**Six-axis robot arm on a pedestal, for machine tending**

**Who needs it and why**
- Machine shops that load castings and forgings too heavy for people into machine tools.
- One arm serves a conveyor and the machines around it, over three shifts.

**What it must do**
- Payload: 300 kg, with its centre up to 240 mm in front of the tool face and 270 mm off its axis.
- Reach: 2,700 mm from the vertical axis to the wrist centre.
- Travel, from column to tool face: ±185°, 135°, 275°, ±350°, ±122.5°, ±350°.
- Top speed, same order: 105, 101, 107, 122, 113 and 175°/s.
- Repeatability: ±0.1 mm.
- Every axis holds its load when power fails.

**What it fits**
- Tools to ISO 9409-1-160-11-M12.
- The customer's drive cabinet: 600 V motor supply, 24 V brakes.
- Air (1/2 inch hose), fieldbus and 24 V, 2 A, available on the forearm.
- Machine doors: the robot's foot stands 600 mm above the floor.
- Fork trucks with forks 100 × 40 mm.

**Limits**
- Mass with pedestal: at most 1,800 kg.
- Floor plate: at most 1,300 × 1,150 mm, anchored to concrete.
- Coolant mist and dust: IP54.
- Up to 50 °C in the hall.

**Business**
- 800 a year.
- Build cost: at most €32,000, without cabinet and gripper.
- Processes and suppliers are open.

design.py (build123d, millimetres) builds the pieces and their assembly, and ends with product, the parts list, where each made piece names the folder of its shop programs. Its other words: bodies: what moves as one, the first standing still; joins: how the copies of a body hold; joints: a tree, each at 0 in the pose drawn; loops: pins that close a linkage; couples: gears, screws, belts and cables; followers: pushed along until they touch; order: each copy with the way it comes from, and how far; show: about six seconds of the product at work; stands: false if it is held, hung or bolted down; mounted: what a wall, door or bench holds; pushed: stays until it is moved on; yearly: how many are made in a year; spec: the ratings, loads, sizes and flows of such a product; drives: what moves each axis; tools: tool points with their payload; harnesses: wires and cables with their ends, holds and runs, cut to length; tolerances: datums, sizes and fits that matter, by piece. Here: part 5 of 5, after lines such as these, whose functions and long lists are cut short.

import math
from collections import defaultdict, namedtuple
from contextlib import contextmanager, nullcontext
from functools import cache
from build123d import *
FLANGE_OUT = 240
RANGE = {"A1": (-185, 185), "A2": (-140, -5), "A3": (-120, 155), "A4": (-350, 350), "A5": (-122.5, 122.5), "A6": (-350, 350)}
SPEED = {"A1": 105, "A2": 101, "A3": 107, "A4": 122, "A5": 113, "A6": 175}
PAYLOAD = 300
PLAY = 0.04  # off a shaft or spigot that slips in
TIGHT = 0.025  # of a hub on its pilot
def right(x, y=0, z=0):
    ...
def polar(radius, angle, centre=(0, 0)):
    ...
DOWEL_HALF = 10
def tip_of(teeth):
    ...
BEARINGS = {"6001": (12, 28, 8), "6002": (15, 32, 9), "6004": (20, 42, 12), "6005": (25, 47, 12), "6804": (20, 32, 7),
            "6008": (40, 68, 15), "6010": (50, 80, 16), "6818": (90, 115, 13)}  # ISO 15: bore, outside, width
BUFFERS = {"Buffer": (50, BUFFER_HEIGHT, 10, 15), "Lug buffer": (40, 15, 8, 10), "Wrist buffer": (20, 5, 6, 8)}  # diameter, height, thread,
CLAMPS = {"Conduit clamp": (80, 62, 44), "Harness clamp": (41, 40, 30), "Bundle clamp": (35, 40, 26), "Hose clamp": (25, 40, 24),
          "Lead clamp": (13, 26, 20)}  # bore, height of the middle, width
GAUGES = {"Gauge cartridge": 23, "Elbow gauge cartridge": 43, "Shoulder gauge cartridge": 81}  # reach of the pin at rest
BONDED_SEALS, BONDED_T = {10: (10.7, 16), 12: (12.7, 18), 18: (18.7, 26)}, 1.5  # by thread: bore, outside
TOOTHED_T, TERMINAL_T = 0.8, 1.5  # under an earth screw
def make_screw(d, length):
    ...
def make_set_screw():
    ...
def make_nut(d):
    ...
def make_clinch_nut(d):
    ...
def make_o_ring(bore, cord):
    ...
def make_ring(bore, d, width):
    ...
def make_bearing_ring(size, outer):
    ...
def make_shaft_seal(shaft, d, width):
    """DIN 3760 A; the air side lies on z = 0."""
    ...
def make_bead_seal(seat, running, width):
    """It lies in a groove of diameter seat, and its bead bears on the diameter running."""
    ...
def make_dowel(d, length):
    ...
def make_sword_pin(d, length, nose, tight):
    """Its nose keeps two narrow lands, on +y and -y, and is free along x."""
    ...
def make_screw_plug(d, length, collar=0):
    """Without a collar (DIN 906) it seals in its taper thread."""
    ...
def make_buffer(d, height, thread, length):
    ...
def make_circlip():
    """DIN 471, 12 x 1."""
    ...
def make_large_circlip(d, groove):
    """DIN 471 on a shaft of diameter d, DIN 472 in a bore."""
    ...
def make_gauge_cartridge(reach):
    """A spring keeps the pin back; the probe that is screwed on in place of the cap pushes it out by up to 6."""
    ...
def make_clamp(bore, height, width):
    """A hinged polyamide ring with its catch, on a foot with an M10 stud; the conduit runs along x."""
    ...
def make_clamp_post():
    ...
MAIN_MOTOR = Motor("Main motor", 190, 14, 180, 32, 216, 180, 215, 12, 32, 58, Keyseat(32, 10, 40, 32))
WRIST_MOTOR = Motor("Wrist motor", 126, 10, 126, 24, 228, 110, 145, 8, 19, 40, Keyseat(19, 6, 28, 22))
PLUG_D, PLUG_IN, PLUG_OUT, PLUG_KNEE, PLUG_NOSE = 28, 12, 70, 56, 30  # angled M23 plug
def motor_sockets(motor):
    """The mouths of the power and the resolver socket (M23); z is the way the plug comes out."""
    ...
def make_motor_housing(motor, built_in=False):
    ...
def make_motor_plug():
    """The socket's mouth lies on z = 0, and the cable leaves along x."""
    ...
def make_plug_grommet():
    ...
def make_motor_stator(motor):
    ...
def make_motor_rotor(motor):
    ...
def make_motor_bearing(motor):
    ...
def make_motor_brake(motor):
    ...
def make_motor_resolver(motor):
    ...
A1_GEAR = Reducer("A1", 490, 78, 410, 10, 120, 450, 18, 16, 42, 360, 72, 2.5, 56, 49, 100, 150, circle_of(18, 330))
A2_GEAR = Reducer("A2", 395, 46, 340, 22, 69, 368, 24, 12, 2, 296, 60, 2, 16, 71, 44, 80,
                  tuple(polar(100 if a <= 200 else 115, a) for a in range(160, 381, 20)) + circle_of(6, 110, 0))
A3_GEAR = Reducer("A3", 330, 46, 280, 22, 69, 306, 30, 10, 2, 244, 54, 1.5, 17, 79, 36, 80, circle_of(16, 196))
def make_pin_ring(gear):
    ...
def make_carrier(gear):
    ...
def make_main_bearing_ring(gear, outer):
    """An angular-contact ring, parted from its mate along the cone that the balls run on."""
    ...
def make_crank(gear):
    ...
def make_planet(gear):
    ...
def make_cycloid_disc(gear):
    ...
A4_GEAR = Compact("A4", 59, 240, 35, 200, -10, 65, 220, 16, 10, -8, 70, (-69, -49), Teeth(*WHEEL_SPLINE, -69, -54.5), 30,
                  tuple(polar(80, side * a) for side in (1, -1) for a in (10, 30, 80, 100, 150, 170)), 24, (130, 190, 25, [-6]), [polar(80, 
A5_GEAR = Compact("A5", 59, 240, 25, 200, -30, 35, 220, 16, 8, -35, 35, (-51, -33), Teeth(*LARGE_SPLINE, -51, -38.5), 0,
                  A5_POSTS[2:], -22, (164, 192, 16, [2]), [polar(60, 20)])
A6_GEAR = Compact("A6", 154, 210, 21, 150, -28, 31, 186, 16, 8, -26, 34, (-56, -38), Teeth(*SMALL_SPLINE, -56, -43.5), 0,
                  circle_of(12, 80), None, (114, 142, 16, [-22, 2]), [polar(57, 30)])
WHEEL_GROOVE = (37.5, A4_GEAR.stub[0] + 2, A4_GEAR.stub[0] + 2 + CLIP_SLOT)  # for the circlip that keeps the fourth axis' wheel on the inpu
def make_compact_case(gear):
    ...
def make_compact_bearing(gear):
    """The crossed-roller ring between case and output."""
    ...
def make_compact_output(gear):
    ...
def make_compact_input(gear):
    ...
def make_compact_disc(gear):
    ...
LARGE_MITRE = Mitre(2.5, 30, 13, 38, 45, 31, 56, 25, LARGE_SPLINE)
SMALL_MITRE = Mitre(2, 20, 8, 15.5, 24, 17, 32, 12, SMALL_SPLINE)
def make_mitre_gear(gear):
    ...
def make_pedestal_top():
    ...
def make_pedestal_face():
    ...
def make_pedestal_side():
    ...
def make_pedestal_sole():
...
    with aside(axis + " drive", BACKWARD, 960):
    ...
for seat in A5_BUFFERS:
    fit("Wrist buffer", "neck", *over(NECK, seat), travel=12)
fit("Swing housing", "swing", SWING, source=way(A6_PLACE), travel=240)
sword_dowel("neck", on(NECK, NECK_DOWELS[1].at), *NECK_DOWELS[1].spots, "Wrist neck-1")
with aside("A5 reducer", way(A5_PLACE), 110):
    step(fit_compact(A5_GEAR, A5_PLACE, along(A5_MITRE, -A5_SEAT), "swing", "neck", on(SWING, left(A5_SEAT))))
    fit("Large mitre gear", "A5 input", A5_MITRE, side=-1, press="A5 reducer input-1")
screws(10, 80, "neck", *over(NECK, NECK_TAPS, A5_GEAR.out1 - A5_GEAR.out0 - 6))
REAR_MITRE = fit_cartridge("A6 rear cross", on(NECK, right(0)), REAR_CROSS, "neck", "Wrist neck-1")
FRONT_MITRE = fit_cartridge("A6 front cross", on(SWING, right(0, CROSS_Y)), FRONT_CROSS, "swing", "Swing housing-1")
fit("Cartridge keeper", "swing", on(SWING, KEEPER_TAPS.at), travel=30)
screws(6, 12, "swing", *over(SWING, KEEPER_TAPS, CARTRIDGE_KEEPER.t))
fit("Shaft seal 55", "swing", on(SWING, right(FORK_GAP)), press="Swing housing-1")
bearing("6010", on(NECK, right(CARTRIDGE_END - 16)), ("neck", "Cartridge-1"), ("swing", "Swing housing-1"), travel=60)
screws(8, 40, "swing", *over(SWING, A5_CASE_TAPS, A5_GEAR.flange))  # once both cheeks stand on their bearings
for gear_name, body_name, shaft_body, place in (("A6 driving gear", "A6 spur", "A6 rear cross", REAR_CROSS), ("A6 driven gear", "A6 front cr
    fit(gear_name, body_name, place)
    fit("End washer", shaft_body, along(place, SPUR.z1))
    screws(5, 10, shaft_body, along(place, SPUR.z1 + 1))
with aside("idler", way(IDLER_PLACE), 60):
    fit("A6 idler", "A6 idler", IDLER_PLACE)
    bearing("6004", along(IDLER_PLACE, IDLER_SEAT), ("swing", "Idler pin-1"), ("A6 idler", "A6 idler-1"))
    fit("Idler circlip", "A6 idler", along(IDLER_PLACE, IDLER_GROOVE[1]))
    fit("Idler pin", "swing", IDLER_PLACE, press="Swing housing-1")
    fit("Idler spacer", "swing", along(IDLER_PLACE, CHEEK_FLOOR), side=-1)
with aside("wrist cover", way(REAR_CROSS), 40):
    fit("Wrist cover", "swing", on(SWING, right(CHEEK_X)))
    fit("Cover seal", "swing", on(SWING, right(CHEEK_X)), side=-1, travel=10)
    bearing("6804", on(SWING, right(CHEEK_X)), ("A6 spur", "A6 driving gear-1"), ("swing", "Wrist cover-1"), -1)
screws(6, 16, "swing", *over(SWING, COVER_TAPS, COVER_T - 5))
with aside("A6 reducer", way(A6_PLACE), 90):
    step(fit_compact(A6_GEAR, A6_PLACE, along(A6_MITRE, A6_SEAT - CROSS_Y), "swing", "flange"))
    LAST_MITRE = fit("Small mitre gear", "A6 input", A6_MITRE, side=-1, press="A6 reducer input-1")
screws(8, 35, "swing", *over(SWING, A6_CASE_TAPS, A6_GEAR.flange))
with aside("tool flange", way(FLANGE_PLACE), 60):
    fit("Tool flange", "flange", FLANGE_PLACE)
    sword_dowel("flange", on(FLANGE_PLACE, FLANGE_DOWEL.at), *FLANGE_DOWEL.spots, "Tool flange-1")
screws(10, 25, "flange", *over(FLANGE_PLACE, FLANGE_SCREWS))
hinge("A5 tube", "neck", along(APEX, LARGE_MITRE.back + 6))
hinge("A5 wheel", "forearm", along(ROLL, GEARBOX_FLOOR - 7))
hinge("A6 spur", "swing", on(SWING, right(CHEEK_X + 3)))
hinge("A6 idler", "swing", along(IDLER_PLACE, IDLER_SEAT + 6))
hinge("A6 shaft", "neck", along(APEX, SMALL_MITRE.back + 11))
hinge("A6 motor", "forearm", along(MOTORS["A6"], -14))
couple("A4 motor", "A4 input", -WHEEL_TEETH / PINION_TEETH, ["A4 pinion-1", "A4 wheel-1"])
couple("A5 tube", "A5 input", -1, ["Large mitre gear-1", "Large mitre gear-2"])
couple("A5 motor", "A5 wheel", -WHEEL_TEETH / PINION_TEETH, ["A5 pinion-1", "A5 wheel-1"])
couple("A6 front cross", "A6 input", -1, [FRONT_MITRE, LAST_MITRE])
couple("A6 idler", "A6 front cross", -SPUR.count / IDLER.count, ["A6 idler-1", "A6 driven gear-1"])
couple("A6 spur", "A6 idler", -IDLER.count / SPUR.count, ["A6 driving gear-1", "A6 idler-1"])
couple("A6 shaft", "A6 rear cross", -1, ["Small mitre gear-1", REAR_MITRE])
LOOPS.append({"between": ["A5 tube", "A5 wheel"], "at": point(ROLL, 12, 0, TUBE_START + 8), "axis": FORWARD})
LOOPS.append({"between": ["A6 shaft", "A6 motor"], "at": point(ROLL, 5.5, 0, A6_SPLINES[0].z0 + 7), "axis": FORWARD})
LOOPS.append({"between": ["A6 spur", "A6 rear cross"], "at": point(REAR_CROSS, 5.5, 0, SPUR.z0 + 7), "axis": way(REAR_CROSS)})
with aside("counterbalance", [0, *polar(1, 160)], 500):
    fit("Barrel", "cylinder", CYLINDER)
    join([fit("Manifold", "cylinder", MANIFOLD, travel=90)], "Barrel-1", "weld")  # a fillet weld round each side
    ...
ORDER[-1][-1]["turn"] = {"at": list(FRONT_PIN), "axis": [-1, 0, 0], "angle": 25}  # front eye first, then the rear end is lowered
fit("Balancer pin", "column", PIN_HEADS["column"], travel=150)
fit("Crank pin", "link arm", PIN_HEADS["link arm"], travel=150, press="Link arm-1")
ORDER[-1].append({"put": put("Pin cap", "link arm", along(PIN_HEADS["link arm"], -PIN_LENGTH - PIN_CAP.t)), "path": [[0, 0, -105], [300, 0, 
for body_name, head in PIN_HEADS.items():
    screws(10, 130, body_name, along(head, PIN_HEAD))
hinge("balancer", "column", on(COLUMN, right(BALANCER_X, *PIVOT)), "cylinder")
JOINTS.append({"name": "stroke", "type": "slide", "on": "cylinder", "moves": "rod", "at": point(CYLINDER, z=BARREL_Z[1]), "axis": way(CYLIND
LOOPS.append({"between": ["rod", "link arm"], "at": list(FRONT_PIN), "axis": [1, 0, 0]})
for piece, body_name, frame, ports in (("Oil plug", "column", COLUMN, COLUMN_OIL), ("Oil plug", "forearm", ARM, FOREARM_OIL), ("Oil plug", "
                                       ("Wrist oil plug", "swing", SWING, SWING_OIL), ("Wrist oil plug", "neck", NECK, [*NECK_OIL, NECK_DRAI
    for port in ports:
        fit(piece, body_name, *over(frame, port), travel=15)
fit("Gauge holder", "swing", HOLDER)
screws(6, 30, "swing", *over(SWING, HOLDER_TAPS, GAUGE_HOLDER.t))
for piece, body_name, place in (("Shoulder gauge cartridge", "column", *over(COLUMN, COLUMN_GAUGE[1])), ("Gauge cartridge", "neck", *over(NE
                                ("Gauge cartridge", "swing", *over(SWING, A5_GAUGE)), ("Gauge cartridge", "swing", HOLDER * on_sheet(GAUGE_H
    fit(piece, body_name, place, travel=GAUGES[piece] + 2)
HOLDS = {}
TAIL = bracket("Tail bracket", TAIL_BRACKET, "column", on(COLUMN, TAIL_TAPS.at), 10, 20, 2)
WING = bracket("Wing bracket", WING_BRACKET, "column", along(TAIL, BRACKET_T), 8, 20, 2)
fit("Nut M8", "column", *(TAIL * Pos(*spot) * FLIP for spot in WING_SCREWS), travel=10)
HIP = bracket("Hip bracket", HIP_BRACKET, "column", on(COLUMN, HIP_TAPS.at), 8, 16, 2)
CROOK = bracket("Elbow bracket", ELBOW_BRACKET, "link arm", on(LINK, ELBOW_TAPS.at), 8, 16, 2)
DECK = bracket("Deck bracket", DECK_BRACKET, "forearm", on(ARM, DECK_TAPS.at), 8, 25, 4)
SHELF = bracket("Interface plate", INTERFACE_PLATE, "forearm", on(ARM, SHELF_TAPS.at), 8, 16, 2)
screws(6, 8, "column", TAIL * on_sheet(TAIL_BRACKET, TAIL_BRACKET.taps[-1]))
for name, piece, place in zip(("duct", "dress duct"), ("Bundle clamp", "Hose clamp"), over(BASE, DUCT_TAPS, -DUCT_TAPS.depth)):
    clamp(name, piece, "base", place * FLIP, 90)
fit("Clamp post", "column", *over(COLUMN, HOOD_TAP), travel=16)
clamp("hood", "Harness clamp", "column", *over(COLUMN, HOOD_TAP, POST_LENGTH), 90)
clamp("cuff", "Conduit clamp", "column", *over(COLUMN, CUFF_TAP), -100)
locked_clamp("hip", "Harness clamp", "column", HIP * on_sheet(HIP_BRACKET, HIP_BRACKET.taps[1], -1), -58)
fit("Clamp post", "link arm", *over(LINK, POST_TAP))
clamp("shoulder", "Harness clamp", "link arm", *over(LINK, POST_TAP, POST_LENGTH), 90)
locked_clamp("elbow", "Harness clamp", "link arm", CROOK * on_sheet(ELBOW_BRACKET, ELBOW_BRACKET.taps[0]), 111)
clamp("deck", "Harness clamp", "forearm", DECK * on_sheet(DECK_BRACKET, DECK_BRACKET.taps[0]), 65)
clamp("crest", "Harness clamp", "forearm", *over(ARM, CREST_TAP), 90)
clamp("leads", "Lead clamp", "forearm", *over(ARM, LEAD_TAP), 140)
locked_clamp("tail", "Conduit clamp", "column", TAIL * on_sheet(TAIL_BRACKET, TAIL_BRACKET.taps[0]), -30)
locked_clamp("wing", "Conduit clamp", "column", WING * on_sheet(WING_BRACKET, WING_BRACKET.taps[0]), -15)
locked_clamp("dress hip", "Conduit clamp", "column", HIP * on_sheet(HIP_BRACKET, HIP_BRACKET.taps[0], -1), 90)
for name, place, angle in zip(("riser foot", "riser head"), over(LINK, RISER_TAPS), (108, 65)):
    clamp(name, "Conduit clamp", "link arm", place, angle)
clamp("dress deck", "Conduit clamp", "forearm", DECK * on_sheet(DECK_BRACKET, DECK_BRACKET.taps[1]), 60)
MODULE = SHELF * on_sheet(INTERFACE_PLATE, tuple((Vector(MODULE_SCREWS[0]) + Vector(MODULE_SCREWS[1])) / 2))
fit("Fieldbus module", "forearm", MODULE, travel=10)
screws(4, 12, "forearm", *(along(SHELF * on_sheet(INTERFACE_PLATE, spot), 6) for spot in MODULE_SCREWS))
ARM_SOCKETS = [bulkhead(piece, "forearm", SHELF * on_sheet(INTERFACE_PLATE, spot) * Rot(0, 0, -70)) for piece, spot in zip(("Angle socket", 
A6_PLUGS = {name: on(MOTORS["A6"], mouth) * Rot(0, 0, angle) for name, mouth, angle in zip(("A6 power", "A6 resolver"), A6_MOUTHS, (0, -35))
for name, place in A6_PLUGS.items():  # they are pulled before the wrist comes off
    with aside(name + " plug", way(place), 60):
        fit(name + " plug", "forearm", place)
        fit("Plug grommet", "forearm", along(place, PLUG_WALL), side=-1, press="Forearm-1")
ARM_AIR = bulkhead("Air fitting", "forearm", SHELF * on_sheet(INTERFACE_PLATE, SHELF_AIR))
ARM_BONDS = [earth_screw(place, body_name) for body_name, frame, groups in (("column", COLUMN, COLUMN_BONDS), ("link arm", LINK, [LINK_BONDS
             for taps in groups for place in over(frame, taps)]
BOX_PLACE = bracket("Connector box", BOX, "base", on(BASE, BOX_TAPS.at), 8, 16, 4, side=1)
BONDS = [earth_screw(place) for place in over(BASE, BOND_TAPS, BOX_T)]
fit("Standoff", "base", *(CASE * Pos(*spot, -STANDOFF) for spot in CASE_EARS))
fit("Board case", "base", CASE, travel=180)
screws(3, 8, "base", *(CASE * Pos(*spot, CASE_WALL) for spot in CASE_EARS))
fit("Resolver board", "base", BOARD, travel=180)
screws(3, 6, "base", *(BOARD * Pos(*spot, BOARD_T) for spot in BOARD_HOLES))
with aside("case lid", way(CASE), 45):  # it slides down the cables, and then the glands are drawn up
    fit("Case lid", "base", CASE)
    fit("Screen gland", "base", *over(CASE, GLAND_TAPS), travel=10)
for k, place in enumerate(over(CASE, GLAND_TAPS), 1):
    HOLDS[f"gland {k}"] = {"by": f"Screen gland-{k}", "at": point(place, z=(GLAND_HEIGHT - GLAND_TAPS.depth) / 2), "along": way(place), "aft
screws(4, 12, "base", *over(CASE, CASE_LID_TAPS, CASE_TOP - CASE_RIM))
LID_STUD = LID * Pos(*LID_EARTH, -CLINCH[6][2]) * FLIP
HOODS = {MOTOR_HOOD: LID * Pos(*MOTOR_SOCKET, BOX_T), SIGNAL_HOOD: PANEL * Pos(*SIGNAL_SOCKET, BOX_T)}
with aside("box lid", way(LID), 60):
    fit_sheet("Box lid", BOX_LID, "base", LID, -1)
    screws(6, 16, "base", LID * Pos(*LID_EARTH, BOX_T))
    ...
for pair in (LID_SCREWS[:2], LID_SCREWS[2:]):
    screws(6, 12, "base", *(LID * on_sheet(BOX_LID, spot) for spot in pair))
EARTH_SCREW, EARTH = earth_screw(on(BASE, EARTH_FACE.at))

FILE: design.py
# ================================================================ wiring
# The cabinet holds the drives, the brake outputs and the stop circuit, which cuts the drives and lets the brakes fall in; it is left out.
#   600 V, three phases from each axis' drive, by the motor cable and X30: at the full standstill torque, without end, 17 A for A1 to A3
#     (4 mm2 in ETFE, which bears 18.4 A among the bundle's 18 phases) and 5.6 A for A4 to A6 (1 mm2); 43 A and 14 A for the tenths of a second of a peak
#     (1.75 and 1.6 N m/A; the field is weakened above 4,000 rpm)
#   24 V from the brake outputs, by the same cables: 1.2 A for A1 to A3, 0.7 A for A4 to A6
#   24 V 0.3 A and the data link, by the data cable and X31, to J7 of the resolver board, which makes 5 V and 3.3 V
#   Resolver and PT1000 of A1 to A6: J1 to J6 of the board, a screened cable each; the screens end in the glands of the board's case
#   Dress pack to the forearm: air at 6 bar, the fieldbus, and 24 V 2 A for its module
#   Protective earth: a core of each motor cable, 16 mm2 to the foot, and 6 mm2 from the base to the frame of X30 and to the lid,
#     and across A1, A2 and A3 from each casting to the next
AXES = list(RANGE)
MOTOR_CORES = (("U", "black"), ("V", "brown"), ("PE", "green-yellow"), ("BRAKE", "red 1 mm2"), ("BRAKE_0V", "blue 1 mm2"), ("W", "grey"))
COLOURS = ("white", "brown", "green", "yellow", "grey", "pink", "blue", "red")
BUS_CABLE = {"kind": "violet 2x0.34 screened robot cable", "d": 8, "cores": [["BUS_A", "2", "2", "green", 0.05], ["BUS_B", "4", "4", "red", 0.05]]}
SUPPLY_CABLE = {"kind": "2x0.75 robot cable", "d": 8, "cores": [["US", "1", "1", "brown", 2], ["US_0V", "3", "3", "blue", 2]]}
AIR_HOSE = {"kind": "green PU hose", "d": 16}


def end(copy, by, place, **more):
    return {"on": copy, "by": by, "at": point(place), "out": way(place), **more}


def through(frame, *spots):
    return [point(frame, *spot) for spot in spots]


def holds(*names):
    return {name: HOLDS[name] for name in names}


def angled(socket):
    return end(socket[0], "mould", on(socket[1], right(22, 0, 22)))


def motor_ends(axis):
    if axis == "A6":
        return {name: end("A6 motor housing-1", by, on(place, right(PLUG_NOSE, 0, PLUG_KNEE)), drawn=name + " plug-1") for (name, place), by in zip(A6_PLUGS.items(), ("M23 6", "M23 12"))}
    k = AXES.index(axis)
    motor = MAIN_MOTOR if k < 3 else WRIST_MOTOR
    return {f"{axis} {name}": end(f"{motor.name} housing-{k % 3 + 1}", by, on(MOTORS[axis], mouth), keyed=f"marked {axis}, and by its length")
            for name, by, mouth in zip(("power", "resolver"), ("M23 6", "M23 12"), motor_sockets(motor))}


def motor_cables(axis):
    k = AXES.index(axis)
    kind, d, amps, brake = ("4x4+2x1 ETFE", 11, 17, 1.2) if k < 3 else ("6x1", 8.8, 5.6, 0.7)
    return [{"kind": f"{kind} screened robot cable 600 V", "d": d, "from": "X30", "to": f"{axis} power",
             "cores": [[f"{axis}_{net}", str(6 * k + pin), str(pin), colour, amps if net in "UVW" else brake * (net != "PE")] for pin, (net, colour) in enumerate(MOTOR_CORES, 1)]},
            {"kind": "8x0.14 screened twisted pair robot cable", "from": f"J{k + 1}", "to": f"{axis} resolver",
             "cores": [[net, str(pin), str(pin), colour, 0.05] for pin, (net, colour) in enumerate(zip(resolver_nets(axis), COLOURS), 1)]}]


def lead(name, length, start, spots, cable, finish=None):
    """A harness of one cable; without a finish it goes on to the cabinet."""
    if not finish:
        *spots, last = spots
        finish = {"by": "open", "at": last, "out": list((Vector(spots[-1]) - Vector(last)).normalized())}
    return {"name": name, "ends": {"a": start, "b": finish}, "runs": [["a", length, *spots, "b"]], "cables": [{**cable, "from": "a", "to": "b"}]}


def inside(fitting, by, **more):
    return end(fitting[0], by, along(fitting[1], -16) * FLIP, pitch=2, **more)


def earth_ring(bond, out):
    screw, place = bond
    return {"on": screw, "by": "ring M8", "at": point(place), "out": out, "row": way(place)}


EARTH_WIRE = "6 mm2 green-yellow flex"
JUMPERS = {"A1": (earth_ring(BONDS[2], [-1, 0, 0]), earth_ring(ARM_BONDS[0], UPWARD)),
           "A2": (earth_ring(ARM_BONDS[1], way(COLUMN, 0, -1, 0)), earth_ring(ARM_BONDS[2], way(LINK))),
           "A3": (earth_ring(ARM_BONDS[3], way(LINK, z=-1)), earth_ring(ARM_BONDS[4], way(ARM, 0, -1, 0)))}
CONDUIT, DRESS_CONDUIT = "conduit 30", "conduit 60"
IN_CASE = 36.5  # straight from a plug of the board to the middle of its gland
HARNESSES = [
    {"name": "Motors", "after": "Screw M3x6-1",
     "ends": {"X30": end("Motor socket-1", "heavy-duty 36", along(HOODS[MOTOR_HOOD], -8) * FLIP, row=[1, 0, 0], exit=DOWNWARD, amps=25, mm2=4, fitted_in_place=True),
              **{f"J{k}": {"board": "Resolver board-1", "ref": f"J{k}", "keyed": f"marked A{k}", "fitted_in_place": True} for k in range(1, 7)},
              **{name: plug for axis in AXES for name, plug in motor_ends(axis).items()},
              **{f"{axis} earth {side}": ring for axis, rings in JUMPERS.items() for side, ring in zip(("in", "out"), rings)}},
     "holds": {**holds("duct", "hood", "hip", "shoulder", "elbow", "deck", "crest", "leads", *(f"gland {k}" for k in range(1, 7))),
               "fan": {"at": point(BASE, 50, -532, 140), "along": UPWARD}},
     "runs": [{"via": ["X30", 325, *through(BASE, (-125, -530, 140), (-70, -480, 95)), "duct"], "cover": "ties"},
              {"via": ["fan", 230, *through(BASE, (20, -490, 90)), "duct"], "cover": "ties"},
              *([f"J{k}", IN_CASE, f"gland {k}", length, "fan"] for k, length in enumerate((150, 135, 115, 110, 125, 135), 1)),
              {"via": ["duct", 1950, *through(BASE, (10, -210, 50), (160, -90, 32), (185, 80, 32), (50, 195, 32), (-120, 165, 32), (-160, 30, 40), (-60, -20, 100), (-14, 5, 230), (-14, 5, 420), (0, 30, 600)), "hood"], "cover": "braid"},
              ["hood", 570, *through(COLUMN, (-50, 45, 830), (-114, 40, 740), (-114, 0, 590)), "A1 power"],
              ["hood", 400, *through(COLUMN, (-45, 25, 815), (-105, 10, 740), (-114, -25, 645)), "A1 resolver"],
              ["hood", 470, *through(COLUMN, (-30, 55, 845), (-140, 120, 810)), "A2 power"],
              ["hood", 500, *through(COLUMN, (-40, 45, 855), (-175, 105, 810), (-200, 175, 790)), "A2 resolver"],
              {"via": ["hood", 1200, *through(COLUMN, (-85, 50, 850), (-180, 65, 720), (-165, 75, 540), (-20, 70, 480), (155, 30, 482), (300, 0, 435)), "hip"], "cover": CONDUIT},
              {"via": ["hip", 900, *through(COLUMN, (395, 230, 420), (365, 410, 480), (320, 390, 620)), "shoulder"], "cover": CONDUIT},
              {"via": ["shoulder", 1075, *through(LINK, (300, -20, 500), (255, -85, 900), (265, -85, 1020)), "elbow"], "cover": CONDUIT},
              {"via": ["elbow", 1020, *through(LINK, (350, 70, 1175), (395, 220, 1195), (415, 380, 1130), (380, 480, 1015), (265, 470, 937)), "deck"], "cover": CONDUIT},
              {"via": ["deck", 210, *through(ARM, (55, 268, 148)), "leads"], "cover": "braid"},
              ["leads", 255, *through(ARM, (-72, 390, 112)), "A6 power"], ["leads", 335, *through(ARM, (-88, 390, 105), (-104, 520, 74)), "A6 resolver"],
              {"via": ["deck", 385, *through(ARM, (55, 260, 190), (-15, 160, 210)), "crest"], "cover": CONDUIT},
              ["crest", 385, *through(ARM, (-80, -110, 170), (-95, -185, 75)), "A4 power"],
              ["crest", 430, *through(ARM, (-80, -130, 190), (-100, -240, 90)), "A4 resolver"],
              ["crest", 545, *through(ARM, (-95, -110, 160), (-100, -150, 0)), "A5 power"],
              ["crest", 565, *through(ARM, (-100, -130, 170), (-112, -200, 0)), "A5 resolver"],
              ["crest", 710, *through(ARM, (-105, -130, 170), (-115, -195, 0), (-120, -185, -100), (-165, -145, -150)), "A3 power"],
              ["crest", 760, *through(ARM, (-115, -130, 180), (-128, -205, 0), (-140, -195, -110), (-210, -150, -165)), "A3 resolver"],
              ["A1 earth in", 290, *through(BASE, (-160, -470, 170), (-90, -470, 100)), "duct"], ["hood", 230, *through(COLUMN, (80, 35, 812)), "A1 earth out"],
              ["A2 earth in", 330, *through(COLUMN, (200, -10, 510), (290, -20, 440)), "hip"], ["shoulder", 210, *through(LINK, (270, 40, 140)), "A2 earth out"],
              ["A3 earth in", 200, "elbow"], ["crest", 180, *through(ARM, (-20, -75, 200)), "A3 earth out"]],
     "wires": [["PE", f"{axis} earth in.1", f"{axis} earth out.1", EARTH_WIRE] for axis in JUMPERS],
     "cables": [cable for axis in AXES for cable in motor_cables(axis)]},
    {**lead("Data link", IN_CASE, {"board": "Resolver board-1", "ref": "J7", "fitted_in_place": True}, ["gland 7", 135], {"kind": "6x0.25 screened twisted pair cable",
            "cores": [[net, str(pin), str(pin), colour, 0.3] for pin, (net, colour) in enumerate(zip(DATA_NETS, COLOURS), 1)]}, inside(BOX_DATA, "M12 8", exit=UPWARD)),
     "holds": holds("gland 7"), "after": "Screw M3x6-1"},
    *({"name": name, "after": "Screw M3x6-1", "ends": {"base": earth_ring(bond, [-1, 0, 0]), "lid": finish},
       "runs": [["base", length, point(BASE, *spot), "lid"]], "wires": [["PE", "base.1", "lid.1", EARTH_WIRE]]}
      for name, bond, length, spot, finish in (
          ("Socket earth", BONDS[0], 220, (-165, -480, 195), end("Motor socket-1", "screw", HOODS[MOTOR_HOOD] * Pos(-12, -48, -8) * FLIP)),
          ("Lid earth", BONDS[1], 260, (-175, -490, 95), {"on": "Nut M6-1", "by": "ring M6", "at": point(LID_STUD), "out": DOWNWARD, "row": way(LID_STUD)}))),
    {"name": "Dress pack", "after": "Screw M3x6-1",
     "ends": {"air in": inside(BOX_AIR, "fitting"), "bus in": inside(BOX_BUS, "M12 4", keyed="B-coded", exit=DOWNWARD),
              "supply in": end("Signal socket-1", "screw", along(HOODS[SIGNAL_HOOD], -8) * FLIP),
              "air out": inside(ARM_AIR, "fitting"), "bus out": inside(ARM_SOCKETS[0], "M12 4", keyed="B-coded"), "supply out": inside(ARM_SOCKETS[1], "M12 4", keyed="A-coded")},
     "holds": holds("dress duct", "cuff", "tail", "wing", "dress hip", "riser foot", "riser head", "dress deck"),
     "runs": [["air in", 250, *through(BASE, (-28, -490, 115)), "dress duct"], ["bus in", 280, *through(BASE, (115, -495, 115)), "dress duct"], ["supply in", 330, *through(BASE, (10, -510, 200), (25, -480, 115)), "dress duct"],
              {"via": ["dress duct", 2000, *through(BASE, (105, -230, 50), (225, -80, 28), (220, 110, 28), (60, 240, 28), (-140, 205, 28), (-215, 30, 28), (-130, -90, 40), (-15, -55, 110), (20, -8, 230), (20, -8, 420)), "cuff"], "cover": "braid"},
              {"via": ["cuff", 785, *through(COLUMN, (55, -60, 780), (-36, -190, 830), (-110, -300, 795), (-152, -450, 672)), "tail",
                       550, *through(COLUMN, (-40, -580, 542), (89, -580, 526), (216, -580, 495)), "wing",
                       505, *through(COLUMN, (405, -450, 436), (448, -300, 418)), "dress hip",
                       1540, *through(COLUMN, (470, 300, 420), (500, 690, 520), (480, 730, 800)), "riser foot",
                       630, "riser head",
                       1780, *through(LINK, (478, 280, 1110), (550, 535, 1200), (550, 800, 1115), (400, 875, 915), (200, 720, 820)), "dress deck"], "cover": DRESS_CONDUIT},
              ["dress deck", 460, *through(ARM, (-70, 340, 200), (-135, 220, 170)), "air out"],
              ["dress deck", 300, *through(ARM, (-70, 360, 185), (-145, 325, 140)), "bus out"],
              ["dress deck", 260, *through(ARM, (-60, 375, 175), (-125, 355, 135)), "supply out"]],
     "cables": [{**cable, "from": f"{name} in", "to": f"{name} out"} for name, cable in (("air", AIR_HOSE), ("bus", BUS_CABLE), ("supply", SUPPLY_CABLE))]},
    *(lead(name, 230 + 15 * k, end("Fieldbus module-1", "M12 4", on(MODULE, port), keyed="BA"[k] + "-coded"), through(ARM, (-290, 305 + 25 * k, -15)), {**cable, "kind": cable["kind"].replace("violet ", "")},
           angled(socket))
      for k, (name, cable, port, socket) in enumerate(zip(("Bus loop", "Supply loop"), (BUS_CABLE, SUPPLY_CABLE), MODULE_PORTS, ARM_SOCKETS))),
    lead("Motor cable", 1100, end("Motor hood-1", "mould", on(HOODS[MOTOR_HOOD], hood_gland(MOTOR_HOOD))),
         through(BASE, (-104, -715, 114), (-41, -730, 13), (49, -725, -74), (154, -710, -137), (274, -690, -211), (373, -670, -300), (461, -650, -394), (570, -630, -575)),
         {"kind": "screened motor cable 600 V", "d": 30, "amps": 17}),
    lead("Data cable", 1080, end(BOX_DATA[0], "mould", along(BOX_DATA[1], BULKHEADS["Data socket"][2])),
         through(BASE, (-16, -730, 160), (40, -740, 83), (121, -700, -26), (208, -670, -136), (400, -635, -340), (535, -600, -585)), {"kind": "grey data cable", "d": 10, "amps": 0.3}),
    lead("Supply cable", 1000, end("Signal hood-1", "mould", on(HOODS[SIGNAL_HOOD], hood_gland(SIGNAL_HOOD))),
         through(BASE, (48, -680, 125), (115, -672, -20), (203, -648, -134), (395, -615, -340), (520, -580, -585)), {"kind": "control cable", "d": 12, "amps": 2}),
    lead("Bus cable", 975, end(BOX_BUS[0], "mould", along(BOX_BUS[1], BULKHEADS["Data socket"][2])),
         through(BASE, (184, -720, 147), (194, -730, 18), (205, -690, -90), (246, -628, -165), (400, -590, -350), (510, -560, -585)), {"kind": "violet data cable", "d": 14, "amps": 0.1}),
    lead("Air hose", 1175, end(BOX_AIR[0], "fitting", along(BOX_AIR[1], BULKHEADS["Air fitting"][2]), exit=[0, -0.87, 0.5]),
         through(BASE, (-10, -720, 92), (69, -830, 74), (189, -860, 10), (305, -830, -87), (419, -780, -209), (514, -730, -329), (550, -700, -410), (600, -675, -580)), {**AIR_HOSE, "d": 22}),
    {"name": "Earth lead", "ends": {"foot": {"on": EARTH_SCREW, "by": "ring M8", "at": point(EARTH), "out": [*polar(1, -40), 0]},
                                    "cabinet": {"by": "open", "at": point(BASE, 500, -535, -590), "out": UPWARD}},
     "runs": [{"via": ["foot", 1550, *through(BASE, (-335, -432, 36), (-275, -470, 15), (-132, -500, -40), (44, -510, -55), (239, -510, -25), (398, -510, 11), (504, -510, -6), (561, -520, -95), (568, -530, -226), (535, -540, -389)), "cabinet"],
               "dressed": True}],
     "wires": [["PE", "foot.1", "cabinet.1", "16 mm2 green-yellow"]]},
]

def copies(name, piece):
    return [place * piece for place in PLACES[name]]


if __name__ == "__main__":
    assembly = Compound(children=[
        *copies("Pedestal sole", make_pedestal_sole()),  # Pedestal sole
        *copies("Pedestal face", make_pedestal_face()),  # Pedestal face
        *copies("Pedestal side", make_pedestal_side()),  # Pedestal side
        *copies("Pedestal top", make_pedestal_top()),  # Pedestal top
        *copies("A1 pin ring", make_pin_ring(A1_GEAR)),  # A1 pin ring
        *copies("A1 carrier", make_carrier(A1_GEAR)),  # A1 carrier
        *copies("A1 bearing outer", make_main_bearing_ring(A1_GEAR, True)),  # A1 bearing outer
        *copies("A1 bearing inner", make_main_bearing_ring(A1_GEAR, False)),  # A1 bearing inner
        *copies("A1 lip seal", make_shaft_seal(A1_GEAR.body - 36, A1_GEAR.body - 16, 8)),  # A1 lip seal
        *copies("A1 crank", make_crank(A1_GEAR)),  # A1 crank
        *copies("A1 planet", make_planet(A1_GEAR)),  # A1 planet
        *copies("A1 cycloid disc", make_cycloid_disc(A1_GEAR)),  # A1 cycloid disc
        *copies("Cable tube", make_cable_tube()),  # Cable tube
        *copies("O-ring 96x2.5", make_o_ring(96, 2.5)),  # O-ring 96x2.5
        *copies("Centre gear", make_centre_gear()),  # Centre gear
        *copies("Bearing 6818 inner", make_bearing_ring("6818", False)),  # Bearing 6818 inner
        *copies("Bearing 6818 outer", make_bearing_ring("6818", True)),  # Bearing 6818 outer
        *copies("Column", make_column()),  # Column
        *copies("Shaft seal 90", make_shaft_seal(90, *SHAFT_SEALS[90])),  # Shaft seal 90
        *copies("O-ring 410x2", make_o_ring(410, 2)),  # O-ring 410x2
        *copies("Stop lug", make_stop_lug()),  # Stop lug
        *copies("Lug buffer", make_buffer(*BUFFERS["Lug buffer"])),  # Lug buffer
        *copies("Tube bush", make_tube_bush()),  # Tube bush
        *copies("Dowel", make_dowel(8, 24)),  # Dowel
        *copies("Base", make_base()),  # Base
        *copies("Locating pin", make_dowel(16, 50)),  # Locating pin
        *copies("Sword pin", make_sword_pin(16, 50, 51 - FOOT_T, tight=0.035)),  # Sword pin
        *copies("Sword dowel", make_sword_pin(8, 2 * DOWEL_HALF, DOWEL_HALF, tight=0.028)),  # Sword dowel
        *copies("Base floor", make_base_floor()),  # Base floor
        *copies("Fork rail", make_fork_rail()),  # Fork rail
        *copies("Fork frame", make_fork_frame()),  # Fork frame
        *copies("Foot washer", make_ring(25, 50, 10)),  # Foot washer
        *copies("Stop pin", make_stop_pin()),  # Stop pin
        *copies("Stop cover", make_stop_cover()),  # Stop cover
        *copies("Gauge cartridge", make_gauge_cartridge(GAUGES["Gauge cartridge"])),  # Gauge cartridge
        *copies("Elbow gauge cartridge", make_gauge_cartridge(GAUGES["Elbow gauge cartridge"])),  # Elbow gauge cartridge
        *copies("Shoulder gauge cartridge", make_gauge_cartridge(GAUGES["Shoulder gauge cartridge"])),  # Shoulder gauge cartridge
        *copies("Gauge block", make_gauge_block()),  # Gauge block
        *copies("Gauge holder", make_gauge_holder()),  # Gauge holder
        *copies("O-ring 180x2", make_o_ring(180, 2)),  # O-ring 180x2
        *copies("Main motor stator", make_motor_stator(MAIN_MOTOR)),  # Main motor stator
        *copies("Main motor rotor", make_motor_rotor(MAIN_MOTOR)),  # Main motor rotor
        *copies("Main motor housing", make_motor_housing(MAIN_MOTOR)),  # Main motor housing
        *copies("Main motor bearing", make_motor_bearing(MAIN_MOTOR)),  # Main motor bearing
        *copies("Main motor brake", make_motor_brake(MAIN_MOTOR)),  # Main motor brake
        *copies("Main motor resolver", make_motor_resolver(MAIN_MOTOR)),  # Main motor resolver
        *copies("A1 pinion", make_a1_pinion()),  # A1 pinion
        *copies("Set screw", make_set_screw()),  # Set screw
        *copies("Shaft seal 45", make_shaft_seal(45, *SHAFT_SEALS[45])),  # Shaft seal 45
        *copies("O-ring 340x2", make_o_ring(340, 2)),  # O-ring 340x2
        *copies("A2 pin ring", make_pin_ring(A2_GEAR)),  # A2 pin ring
        *copies("A2 carrier", make_carrier(A2_GEAR)),  # A2 carrier
        *copies("A2 bearing outer", make_main_bearing_ring(A2_GEAR, True)),  # A2 bearing outer
        *copies("A2 bearing inner", make_main_bearing_ring(A2_GEAR, False)),  # A2 bearing inner
        *copies("A2 lip seal", make_shaft_seal(A2_GEAR.body - 36, A2_GEAR.body - 16, 8)),  # A2 lip seal
        *copies("A2 crank", make_crank(A2_GEAR)),  # A2 crank
        *copies("A2 planet", make_planet(A2_GEAR)),  # A2 planet
        *copies("A2 cycloid disc", make_cycloid_disc(A2_GEAR)),  # A2 cycloid disc
        *copies("Link arm", make_link_arm()),  # Link arm
        *copies("Buffer", make_buffer(*BUFFERS["Buffer"])),  # Buffer
        *copies("A2 pinion", make_a2_pinion()),  # A2 pinion
        *copies("Forearm", make_forearm()),  # Forearm
        *copies("Shaft seal 30", make_shaft_seal(30, *SHAFT_SEALS[30])),  # Shaft seal 30
        *copies("O-ring 280x2", make_o_ring(280, 2)),  # O-ring 280x2
        *copies("A3 pin ring", make_pin_ring(A3_GEAR)),  # A3 pin ring
        *copies("A3 carrier", make_carrier(A3_GEAR)),  # A3 carrier
        *copies("A3 bearing outer", make_main_bearing_ring(A3_GEAR, True)),  # A3 bearing outer
        *copies("A3 bearing inner", make_main_bearing_ring(A3_GEAR, False)),  # A3 bearing inner
        *copies("A3 lip seal", make_shaft_seal(A3_GEAR.body - 36, A3_GEAR.body - 16, 8)),  # A3 lip seal
        *copies("A3 crank", make_crank(A3_GEAR)),  # A3 crank
        *copies("A3 planet", make_planet(A3_GEAR)),  # A3 planet
        *copies("A3 cycloid disc", make_cycloid_disc(A3_GEAR)),  # A3 cycloid disc
        *copies("A3 pinion", make_a3_pinion()),  # A3 pinion
        *copies("Wrist neck", make_wrist_neck()),  # Wrist neck
        *copies("Shaft seal 28", make_shaft_seal(28, *SHAFT_SEALS[28])),  # Shaft seal 28
        *copies("Neck seal", make_shaft_seal(A5_TUBE_D, WRIST_PILOT, 8)),  # Neck seal
        *copies("A5 tube", make_a5_tube()),  # A5 tube
        *copies("Shaft seal 12", make_shaft_seal(12, *SHAFT_SEALS[12])),  # Shaft seal 12
        *copies("Needle bearing", make_ring(12 + PLAY, 16 + TIGHT, 10)),  # Needle bearing
        *copies("Bearing 6005 inner", make_bearing_ring("6005", False)),  # Bearing 6005 inner
        *copies("Bearing 6005 outer", make_bearing_ring("6005", True)),  # Bearing 6005 outer
        *copies("Large mitre gear", make_mitre_gear(LARGE_MITRE)),  # Large mitre gear
        *copies("A6 shaft", make_a6_shaft()),  # A6 shaft
        *copies("Thrust washer", make_ring(12.1, 26, THRUST_STACK["Thrust washer"])),  # Thrust washer
        *copies("Thrust cage", make_ring(12.1, 26, THRUST_STACK["Thrust cage"])),  # Thrust cage
        *copies("Thrust race", make_ring(12.1, 26, THRUST_STACK["Thrust race"])),  # Thrust race
        *copies("Bronze washer", make_ring(12.1, 20, 2)),  # Bronze washer
        *copies("Circlip", make_circlip()),  # Circlip
        *copies("Wheel circlip", make_large_circlip(tip_of(A4_GEAR.spline), WHEEL_GROOVE[0])),  # Wheel circlip
        *copies("Idler circlip", make_large_circlip(BEARINGS["6004"][1], IDLER_GROOVE[0])),  # Idler circlip
        *copies("Wrist dowel", make_dowel(8, 20)),  # Wrist dowel
        *copies("Small mitre gear", make_mitre_gear(SMALL_MITRE)),  # Small mitre gear
        *copies("Sealing cap", make_sealing_cap()),  # Sealing cap
        *copies("O-ring 50x2", make_o_ring(50, 2)),  # O-ring 50x2
        *copies("A4 reducer case", make_compact_case(A4_GEAR)),  # A4 reducer case
        *copies("A4 reducer output", make_compact_output(A4_GEAR)),  # A4 reducer output
        *copies("A4 reducer input", make_compact_input(A4_GEAR)),  # A4 reducer input
        *copies("A4 reducer bearing", make_compact_bearing(A4_GEAR)),  # A4 reducer bearing
        *copies("A4 reducer disc", make_compact_disc(A4_GEAR)),  # A4 reducer disc
        *copies("Bearing plate", make_bearing_plate()),  # Bearing plate
        *copies("O-ring 200x2", make_o_ring(200, 2)),  # O-ring 200x2
        *copies("Bearing 6002 inner", make_bearing_ring("6002", False)),  # Bearing 6002 inner
        *copies("Bearing 6002 outer", make_bearing_ring("6002", True)),  # Bearing 6002 outer
        *copies("A4 wheel", make_a4_wheel()),  # A4 wheel
        *copies("Wrist gearbox", make_wrist_gearbox()),  # Wrist gearbox
        *copies("Shaft seal 20", make_shaft_seal(20, *SHAFT_SEALS[20])),  # Shaft seal 20
        *copies("Bearing 6004 inner", make_bearing_ring("6004", False)),  # Bearing 6004 inner
        *copies("Bearing 6004 outer", make_bearing_ring("6004", True)),  # Bearing 6004 outer
        *copies("A4 pinion", make_a4_pinion()),  # A4 pinion
        *copies("A5 pinion", make_a5_pinion()),  # A5 pinion
        *copies("Bearing 6008 inner", make_bearing_ring("6008", False)),  # Bearing 6008 inner
        *copies("Bearing 6008 outer", make_bearing_ring("6008", True)),  # Bearing 6008 outer
        *copies("A5 wheel", make_a5_wheel()),  # A5 wheel
        *copies("O-ring 110x2", make_o_ring(110, 2)),  # O-ring 110x2
        *copies("Wrist motor stator", make_motor_stator(WRIST_MOTOR)),  # Wrist motor stator
        *copies("Wrist motor rotor", make_motor_rotor(WRIST_MOTOR)),  # Wrist motor rotor
        *copies("A6 motor housing", make_motor_housing(WRIST_MOTOR, built_in=True)),  # A6 motor housing
        *copies("Shaft seal 22", make_shaft_seal(22, *SHAFT_SEALS[22])),  # Shaft seal 22
        *copies("Wrist motor bearing", make_motor_bearing(WRIST_MOTOR)),  # Wrist motor bearing
        *copies("Wrist motor brake", make_motor_brake(WRIST_MOTOR)),  # Wrist motor brake
        *copies("Wrist motor resolver", make_motor_resolver(WRIST_MOTOR)),  # Wrist motor resolver
        *copies("A6 coupling", make_a6_coupling()),  # A6 coupling
        *copies("Wrist motor housing", make_motor_housing(WRIST_MOTOR)),  # Wrist motor housing
        *copies("Connecting shaft", make_connecting_shaft()),  # Connecting shaft
        *copies("Sleeve", make_sleeve()),  # Sleeve
        *copies("Spline sleeve", make_spline_sleeve()),  # Spline sleeve
        *copies("Wrist buffer", make_buffer(*BUFFERS["Wrist buffer"])),  # Wrist buffer
        *copies("O-ring 82x2", make_o_ring(82, 2)),  # O-ring 82x2
        *copies("Swing housing", make_swing_housing()),  # Swing housing
        *copies("A5 reducer case", make_compact_case(A5_GEAR)),  # A5 reducer case
        *copies("A5 reducer output", make_compact_output(A5_GEAR)),  # A5 reducer output
        *copies("A5 reducer input", make_compact_input(A5_GEAR)),  # A5 reducer input
        *copies("A5 reducer bearing", make_compact_bearing(A5_GEAR)),  # A5 reducer bearing
        *copies("A5 reducer disc", make_compact_disc(A5_GEAR)),  # A5 reducer disc
        *copies("Cartridge", make_cartridge()),  # Cartridge
        *copies("Cartridge keeper", make_cartridge_keeper()),  # Cartridge keeper
        *copies("Shaft seal 16", make_shaft_seal(16, *SHAFT_SEALS[16])),  # Shaft seal 16
        *copies("Cross shaft", make_cross_shaft()),  # Cross shaft
        *copies("Bearing 6001 inner", make_bearing_ring("6001", False)),  # Bearing 6001 inner
        *copies("Bearing 6001 outer", make_bearing_ring("6001", True)),  # Bearing 6001 outer
        *copies("Spacer", make_ring(12.1, 16, 6)),  # Spacer
        *copies("Shaft seal 55", make_shaft_seal(55, *SHAFT_SEALS[55])),  # Shaft seal 55
        *copies("Bearing 6010 inner", make_bearing_ring("6010", False)),  # Bearing 6010 inner
        *copies("Bearing 6010 outer", make_bearing_ring("6010", True)),  # Bearing 6010 outer
        *copies("A6 driving gear", make_a6_driving_gear()),  # A6 driving gear
        *copies("End washer", make_ring(5.3, 15, 1)),  # End washer
        *copies("A6 driven gear", make_a6_driven_gear()),  # A6 driven gear
        *copies("A6 idler", make_a6_idler()),  # A6 idler
        *copies("Idler pin", make_idler_pin()),  # Idler pin
        *copies("Idler spacer", make_ring(20.1, 25, IDLER_SEAT - CHEEK_FLOOR)),  # Idler spacer
        *copies("Wrist cover", make_wrist_cover()),  # Wrist cover
        *copies("Cover seal", make_cover_seal()),  # Cover seal
        *copies("Bearing 6804 inner", make_bearing_ring("6804", False)),  # Bearing 6804 inner
        *copies("Bearing 6804 outer", make_bearing_ring("6804", True)),  # Bearing 6804 outer
        *copies("O-ring 150x2", make_o_ring(150, 2)),  # O-ring 150x2
        *copies("A6 reducer case", make_compact_case(A6_GEAR)),  # A6 reducer case
        *copies("A6 reducer output", make_compact_output(A6_GEAR)),  # A6 reducer output
        *copies("A6 reducer input", make_compact_input(A6_GEAR)),  # A6 reducer input
        *copies("A6 reducer bearing", make_compact_bearing(A6_GEAR)),  # A6 reducer bearing
        *copies("Tool flange", make_tool_flange()),  # Tool flange
        *copies("Barrel", make_barrel()),  # Barrel
        *copies("Manifold", make_manifold()),  # Manifold
        *copies("Piston rod", make_piston_rod()),  # Piston rod
        *copies("O-ring 25.5x2", make_o_ring(25.5, 2)),  # O-ring 25.5x2
        *copies("Piston back-up ring", make_backup_ring(*BACKUP_RINGS["Piston back-up ring"])),  # Piston back-up ring
        *copies("Piston", make_piston()),  # Piston
        *copies("Piston seal", make_bead_seal(PISTON_GROOVE[0], BORE, 8)),  # Piston seal
        *copies("Rod gland", make_rod_gland()),  # Rod gland
        *copies("Rod seal", make_bead_seal(46, ROD_D, 8)),  # Rod seal
        *copies("Rod wiper", make_bead_seal(44, ROD_D, 5)),  # Rod wiper
        *copies("O-ring 57x3", make_o_ring(57, 3)),  # O-ring 57x3
        *copies("Back-up ring", make_backup_ring(*BACKUP_RINGS["Back-up ring"])),  # Back-up ring
        *copies("Bonded seal M10", make_ring(*BONDED_SEALS[10], BONDED_T)),  # Bonded seal M10
        *copies("Bonded seal M12", make_ring(*BONDED_SEALS[12], BONDED_T)),  # Bonded seal M12
        *copies("Bonded seal M18", make_ring(*BONDED_SEALS[18], BONDED_T)),  # Bonded seal M18
        *copies("Barrel collar", make_barrel_collar()),  # Barrel collar
        *copies("End plug", make_end_plug()),  # End plug
        *copies("Balancer eye", make_balancer_eye()),  # Balancer eye
        *copies("Eye bearing", make_ring(PIN_D, 50, 20)),  # Eye bearing
        *copies("Shaft seal 40", make_shaft_seal(40, *SHAFT_SEALS[40])),  # Shaft seal 40
        *copies("Accumulator", make_accumulator()),  # Accumulator
        *copies("Way plug", make_screw_plug(10, 8, 14)),  # Way plug
        *copies("Pressure gauge", make_pressure_gauge()),  # Pressure gauge
        *copies("Fill valve", make_fill_valve()),  # Fill valve
        *copies("Bursting disc", make_bursting_disc()),  # Bursting disc
        *copies("Breather", make_breather()),  # Breather
        *copies("Balancer pin", make_balancer_pin()),  # Balancer pin
        *copies("Crank pin", make_crank_pin()),  # Crank pin
        *copies("Pin cap", make_pin_cap()),  # Pin cap
        *copies("Oil plug", make_screw_plug(16, 10)),  # Oil plug
        *copies("Wrist oil plug", make_screw_plug(10, 8)),  # Wrist oil plug
        *copies("Tail bracket", make_tail_bracket()),  # Tail bracket
        *copies("Wing bracket", make_wing_bracket()),  # Wing bracket
        *copies("Nut M8", make_nut(8)),  # Nut M8
        *copies("Hip bracket", make_hip_bracket()),  # Hip bracket
        *copies("Elbow bracket", make_elbow_bracket()),  # Elbow bracket
        *copies("Deck bracket", make_deck_bracket()),  # Deck bracket
        *copies("Interface plate", make_interface_plate()),  # Interface plate
        *copies("Clinch nut M4", make_clinch_nut(4)),  # Clinch nut M4
        *copies("Bundle clamp", make_clamp(*CLAMPS["Bundle clamp"])),  # Bundle clamp
        *copies("Hose clamp", make_clamp(*CLAMPS["Hose clamp"])),  # Hose clamp
        *copies("Clamp post", make_clamp_post()),  # Clamp post
        *copies("Harness clamp", make_clamp(*CLAMPS["Harness clamp"])),  # Harness clamp
        *copies("Conduit clamp", make_clamp(*CLAMPS["Conduit clamp"])),  # Conduit clamp
        *copies("Lock nut M10", make_nut(10)),  # Lock nut M10
        *copies("Fieldbus module", make_fieldbus_module()),  # Fieldbus module
        *copies("Angle socket", make_bulkhead(*BULKHEADS["Angle socket"])),  # Angle socket
        *copies("Supply socket", make_bulkhead(*BULKHEADS["Angle socket"])),  # Supply socket
        *copies("A6 power plug", make_motor_plug()),  # A6 power plug
        *copies("A6 resolver plug", make_motor_plug()),  # A6 resolver plug
        *copies("Plug grommet", make_plug_grommet()),  # Plug grommet
        *copies("Lead clamp", make_clamp(*CLAMPS["Lead clamp"])),  # Lead clamp
        *copies("Lock nut M16", make_nut(16)),  # Lock nut M16
        *copies("Air fitting", make_bulkhead(*BULKHEADS["Air fitting"])),  # Air fitting
        *copies("Connector box", make_connector_box()),  # Connector box
        *copies("Clinch nut M6", make_clinch_nut(6)),  # Clinch nut M6
        *copies("Standoff", make_standoff()),  # Standoff
        *copies("Board case", make_board_case()),  # Board case
        *copies("Case lid", make_case_lid()),  # Case lid
        *copies("Screen gland", make_screen_gland()),  # Screen gland

        *copies("Toothed washer", make_ring(8.4, 15, TOOTHED_T)),  # Toothed washer
        *copies("Nut M6", make_nut(6)),  # Nut M6
        *copies("Resolver board", make_resolver_board()),  # Resolver board
        *copies("Box lid", make_box_lid()),  # Box lid
        *copies("Blanking plug 32", make_blanking_plug(32)),  # Blanking plug 32
        *copies("Lock nut M32", make_nut(32)),  # Lock nut M32
        *copies("Blanking plug 25", make_blanking_plug(25)),  # Blanking plug 25
        *copies("Lock nut M25", make_nut(25)),  # Lock nut M25
        *copies("Connector plate", make_connector_plate()),  # Connector plate
        *copies("Dress panel", make_dress_panel()),  # Dress panel
        *copies("Grommet", make_grommet()),  # Grommet
        *copies("Foam strip", make_foam_strip()),  # Foam strip
        *copies("Motor socket", make_hood_socket(MOTOR_HOOD)),  # Motor socket
        *copies("Motor hood", make_hood(MOTOR_HOOD)),  # Motor hood
        *copies("Signal socket", make_hood_socket(SIGNAL_HOOD)),  # Signal socket
        *copies("Signal hood", make_hood(SIGNAL_HOOD)),  # Signal hood
        *copies("Data socket", make_data_socket()),  # Data socket
        *copies("Screw M3x6", make_screw(3, 6)),  # Screw M3x6
        *copies("Screw M3x8", make_screw(3, 8)),  # Screw M3x8
        *copies("Screw M4x10", make_screw(4, 10)),  # Screw M4x10
        *copies("Screw M4x12", make_screw(4, 12)),  # Screw M4x12
        *copies("Screw M5x10", make_screw(5, 10)),  # Screw M5x10
        *copies("Screw M6x8", make_screw(6, 8)),  # Screw M6x8
        *copies("Screw M6x10", make_screw(6, 10)),  # Screw M6x10
        *copies("Screw M6x12", make_screw(6, 12)),  # Screw M6x12
        *copies("Screw M6x16", make_screw(6, 16)),  # Screw M6x16
        *copies("Screw M6x30", make_screw(6, 30)),  # Screw M6x30
        *copies("Screw M8x16", make_screw(8, 16)),  # Screw M8x16
        *copies("Screw M8x20", make_screw(8, 20)),  # Screw M8x20
        *copies("Screw M8x25", make_screw(8, 25)),  # Screw M8x25
        *copies("Screw M8x35", make_screw(8, 35)),  # Screw M8x35
        *copies("Screw M8x40", make_screw(8, 40)),  # Screw M8x40
        *copies("Screw M8x90", make_screw(8, 90)),  # Screw M8x90
        *copies("Screw M10x20", make_screw(10, 20)),  # Screw M10x20
        *copies("Screw M10x25", make_screw(10, 25)),  # Screw M10x25
        *copies("Screw M10x35", make_screw(10, 35)),  # Screw M10x35
        *copies("Screw M10x65", make_screw(10, 65)),  # Screw M10x65
        *copies("Screw M10x80", make_screw(10, 80)),  # Screw M10x80
        *copies("Screw M10x130", make_screw(10, 130)),  # Screw M10x130
        *copies("Screw M10x180", make_screw(10, 180)),  # Screw M10x180
        *copies("Screw M12x25", make_screw(12, 25)),  # Screw M12x25
        *copies("Screw M12x30", make_screw(12, 30)),  # Screw M12x30
        *copies("Screw M12x35", make_screw(12, 35)),  # Screw M12x35
        *copies("Screw M12x65", make_screw(12, 65)),  # Screw M12x65
        *copies("Screw M12x80", make_screw(12, 80)),  # Screw M12x80
        *copies("Screw M12x120", make_screw(12, 120)),  # Screw M12x120
        *copies("Screw M16x55", make_screw(16, 55)),  # Screw M16x55
        *copies("Screw M16x60", make_screw(16, 60)),  # Screw M16x60
        *copies("Screw M16x100", make_screw(16, 100)),  # Screw M16x100
        *copies("Screw M16x120", make_screw(16, 120)),  # Screw M16x120
        *copies("Screw M24x70", make_screw(24, 70)),  # Screw M24x70
        *copies("Screw M24x80", make_screw(24, 80)),  # Screw M24x80
    ])

# Rated and peak torque at the joint: the motor's (2.5 times for seconds), through the ratio at 80% efficiency, and no more than the reducer bears.
TORQUE = {"A1": (6100, 15300), "A2": (6400, 16000), "A3": (6000, 15000), "A4": (1550, 3850), "A5": (1550, 3950), "A6": (1000, 2500)}

product = {
    "name": "Six-axis heavy robot arm, 2,700 mm reach, on a pedestal",
    "yearly": 800,
    "pieces": PIECES,
    "bodies": dict(BODIES),
    "joins": JOINS,
    "joints": JOINTS,
    "couples": COUPLES,
    "loops": LOOPS,
    "followers": [{"joint": "A1 stop", "between": ["Stop pin-1", "Lug buffer-1", "Lug buffer-2"], "pushed": True}],
    # A6's motor turns with A5 as well as with A4
    "drives": [{"joint": axis, "by": DRIVEN_BY[axis], "rated": rated, "peak": peak, "speed": SPEED[axis], "brake": True, **({"with": "A4"} if axis in ("A5", "A6") else {})}
               for axis, (rated, peak) in TORQUE.items()],
    "tools": [{"on": "Tool flange-1", "at": point(SWING, 0, FLANGE_OUT), "payload_kg": PAYLOAD}],
    "harnesses": HARNESSES,
    # The dowel holes that line up the wrist's bearing seats are held in position; the stop cover's are reamed with the base once it is screwed down
    "tolerances": {**{piece: {"features": [{"at": point(place), "d": holes.d, "size": "H7", "position": 0.03} for place in over(Location(), holes, -DOWEL_HALF / 2)]}
                      for piece, holes in (("Wrist gearbox", GEARBOX.holes[-2]), ("Bearing plate", PLATE_DOWELS))},
                   "together": [["Base", "Stop cover"]]},
    "order": ORDER[0],
    "show": [{"move": {"A1": 60, "A2": 65, "A3": -40, "A4": 0, "A5": 20, "A6": 60}, "seconds": 1.5},
             {"move": {"A1": 60, "A2": 25, "A3": -50, "A4": 0, "A5": 70, "A6": 60}, "seconds": 0.8},
             {"move": {"A1": -130, "A2": 50, "A3": -65, "A4": 90, "A5": 10, "A6": -90}, "seconds": 2.4},
             {"move": {"A1": 0, "A2": 0, "A3": 0, "A4": 0, "A5": 0, "A6": 0}, "seconds": 1.8}],
    "stands": False,
    "mounted": ["Pedestal sole-1"],
    # 1,120 kg of robot, and 455 kg of pedestal and fork pockets, estimated from their plates
    # IP54 is that of motors, gears, plugs and the board's case
    "spec": {"grams": 1575000, "volts": 600, "ip": 54, "mates": [["Tool flange-1", "PCD 160"]],
             "loads": [{"on": "Tool flange-1", "newtons": round(9.81 * PAYLOAD), "way": DOWNWARD}, {"in": "Barrel-1", "bar": BURST_BAR}]},
}
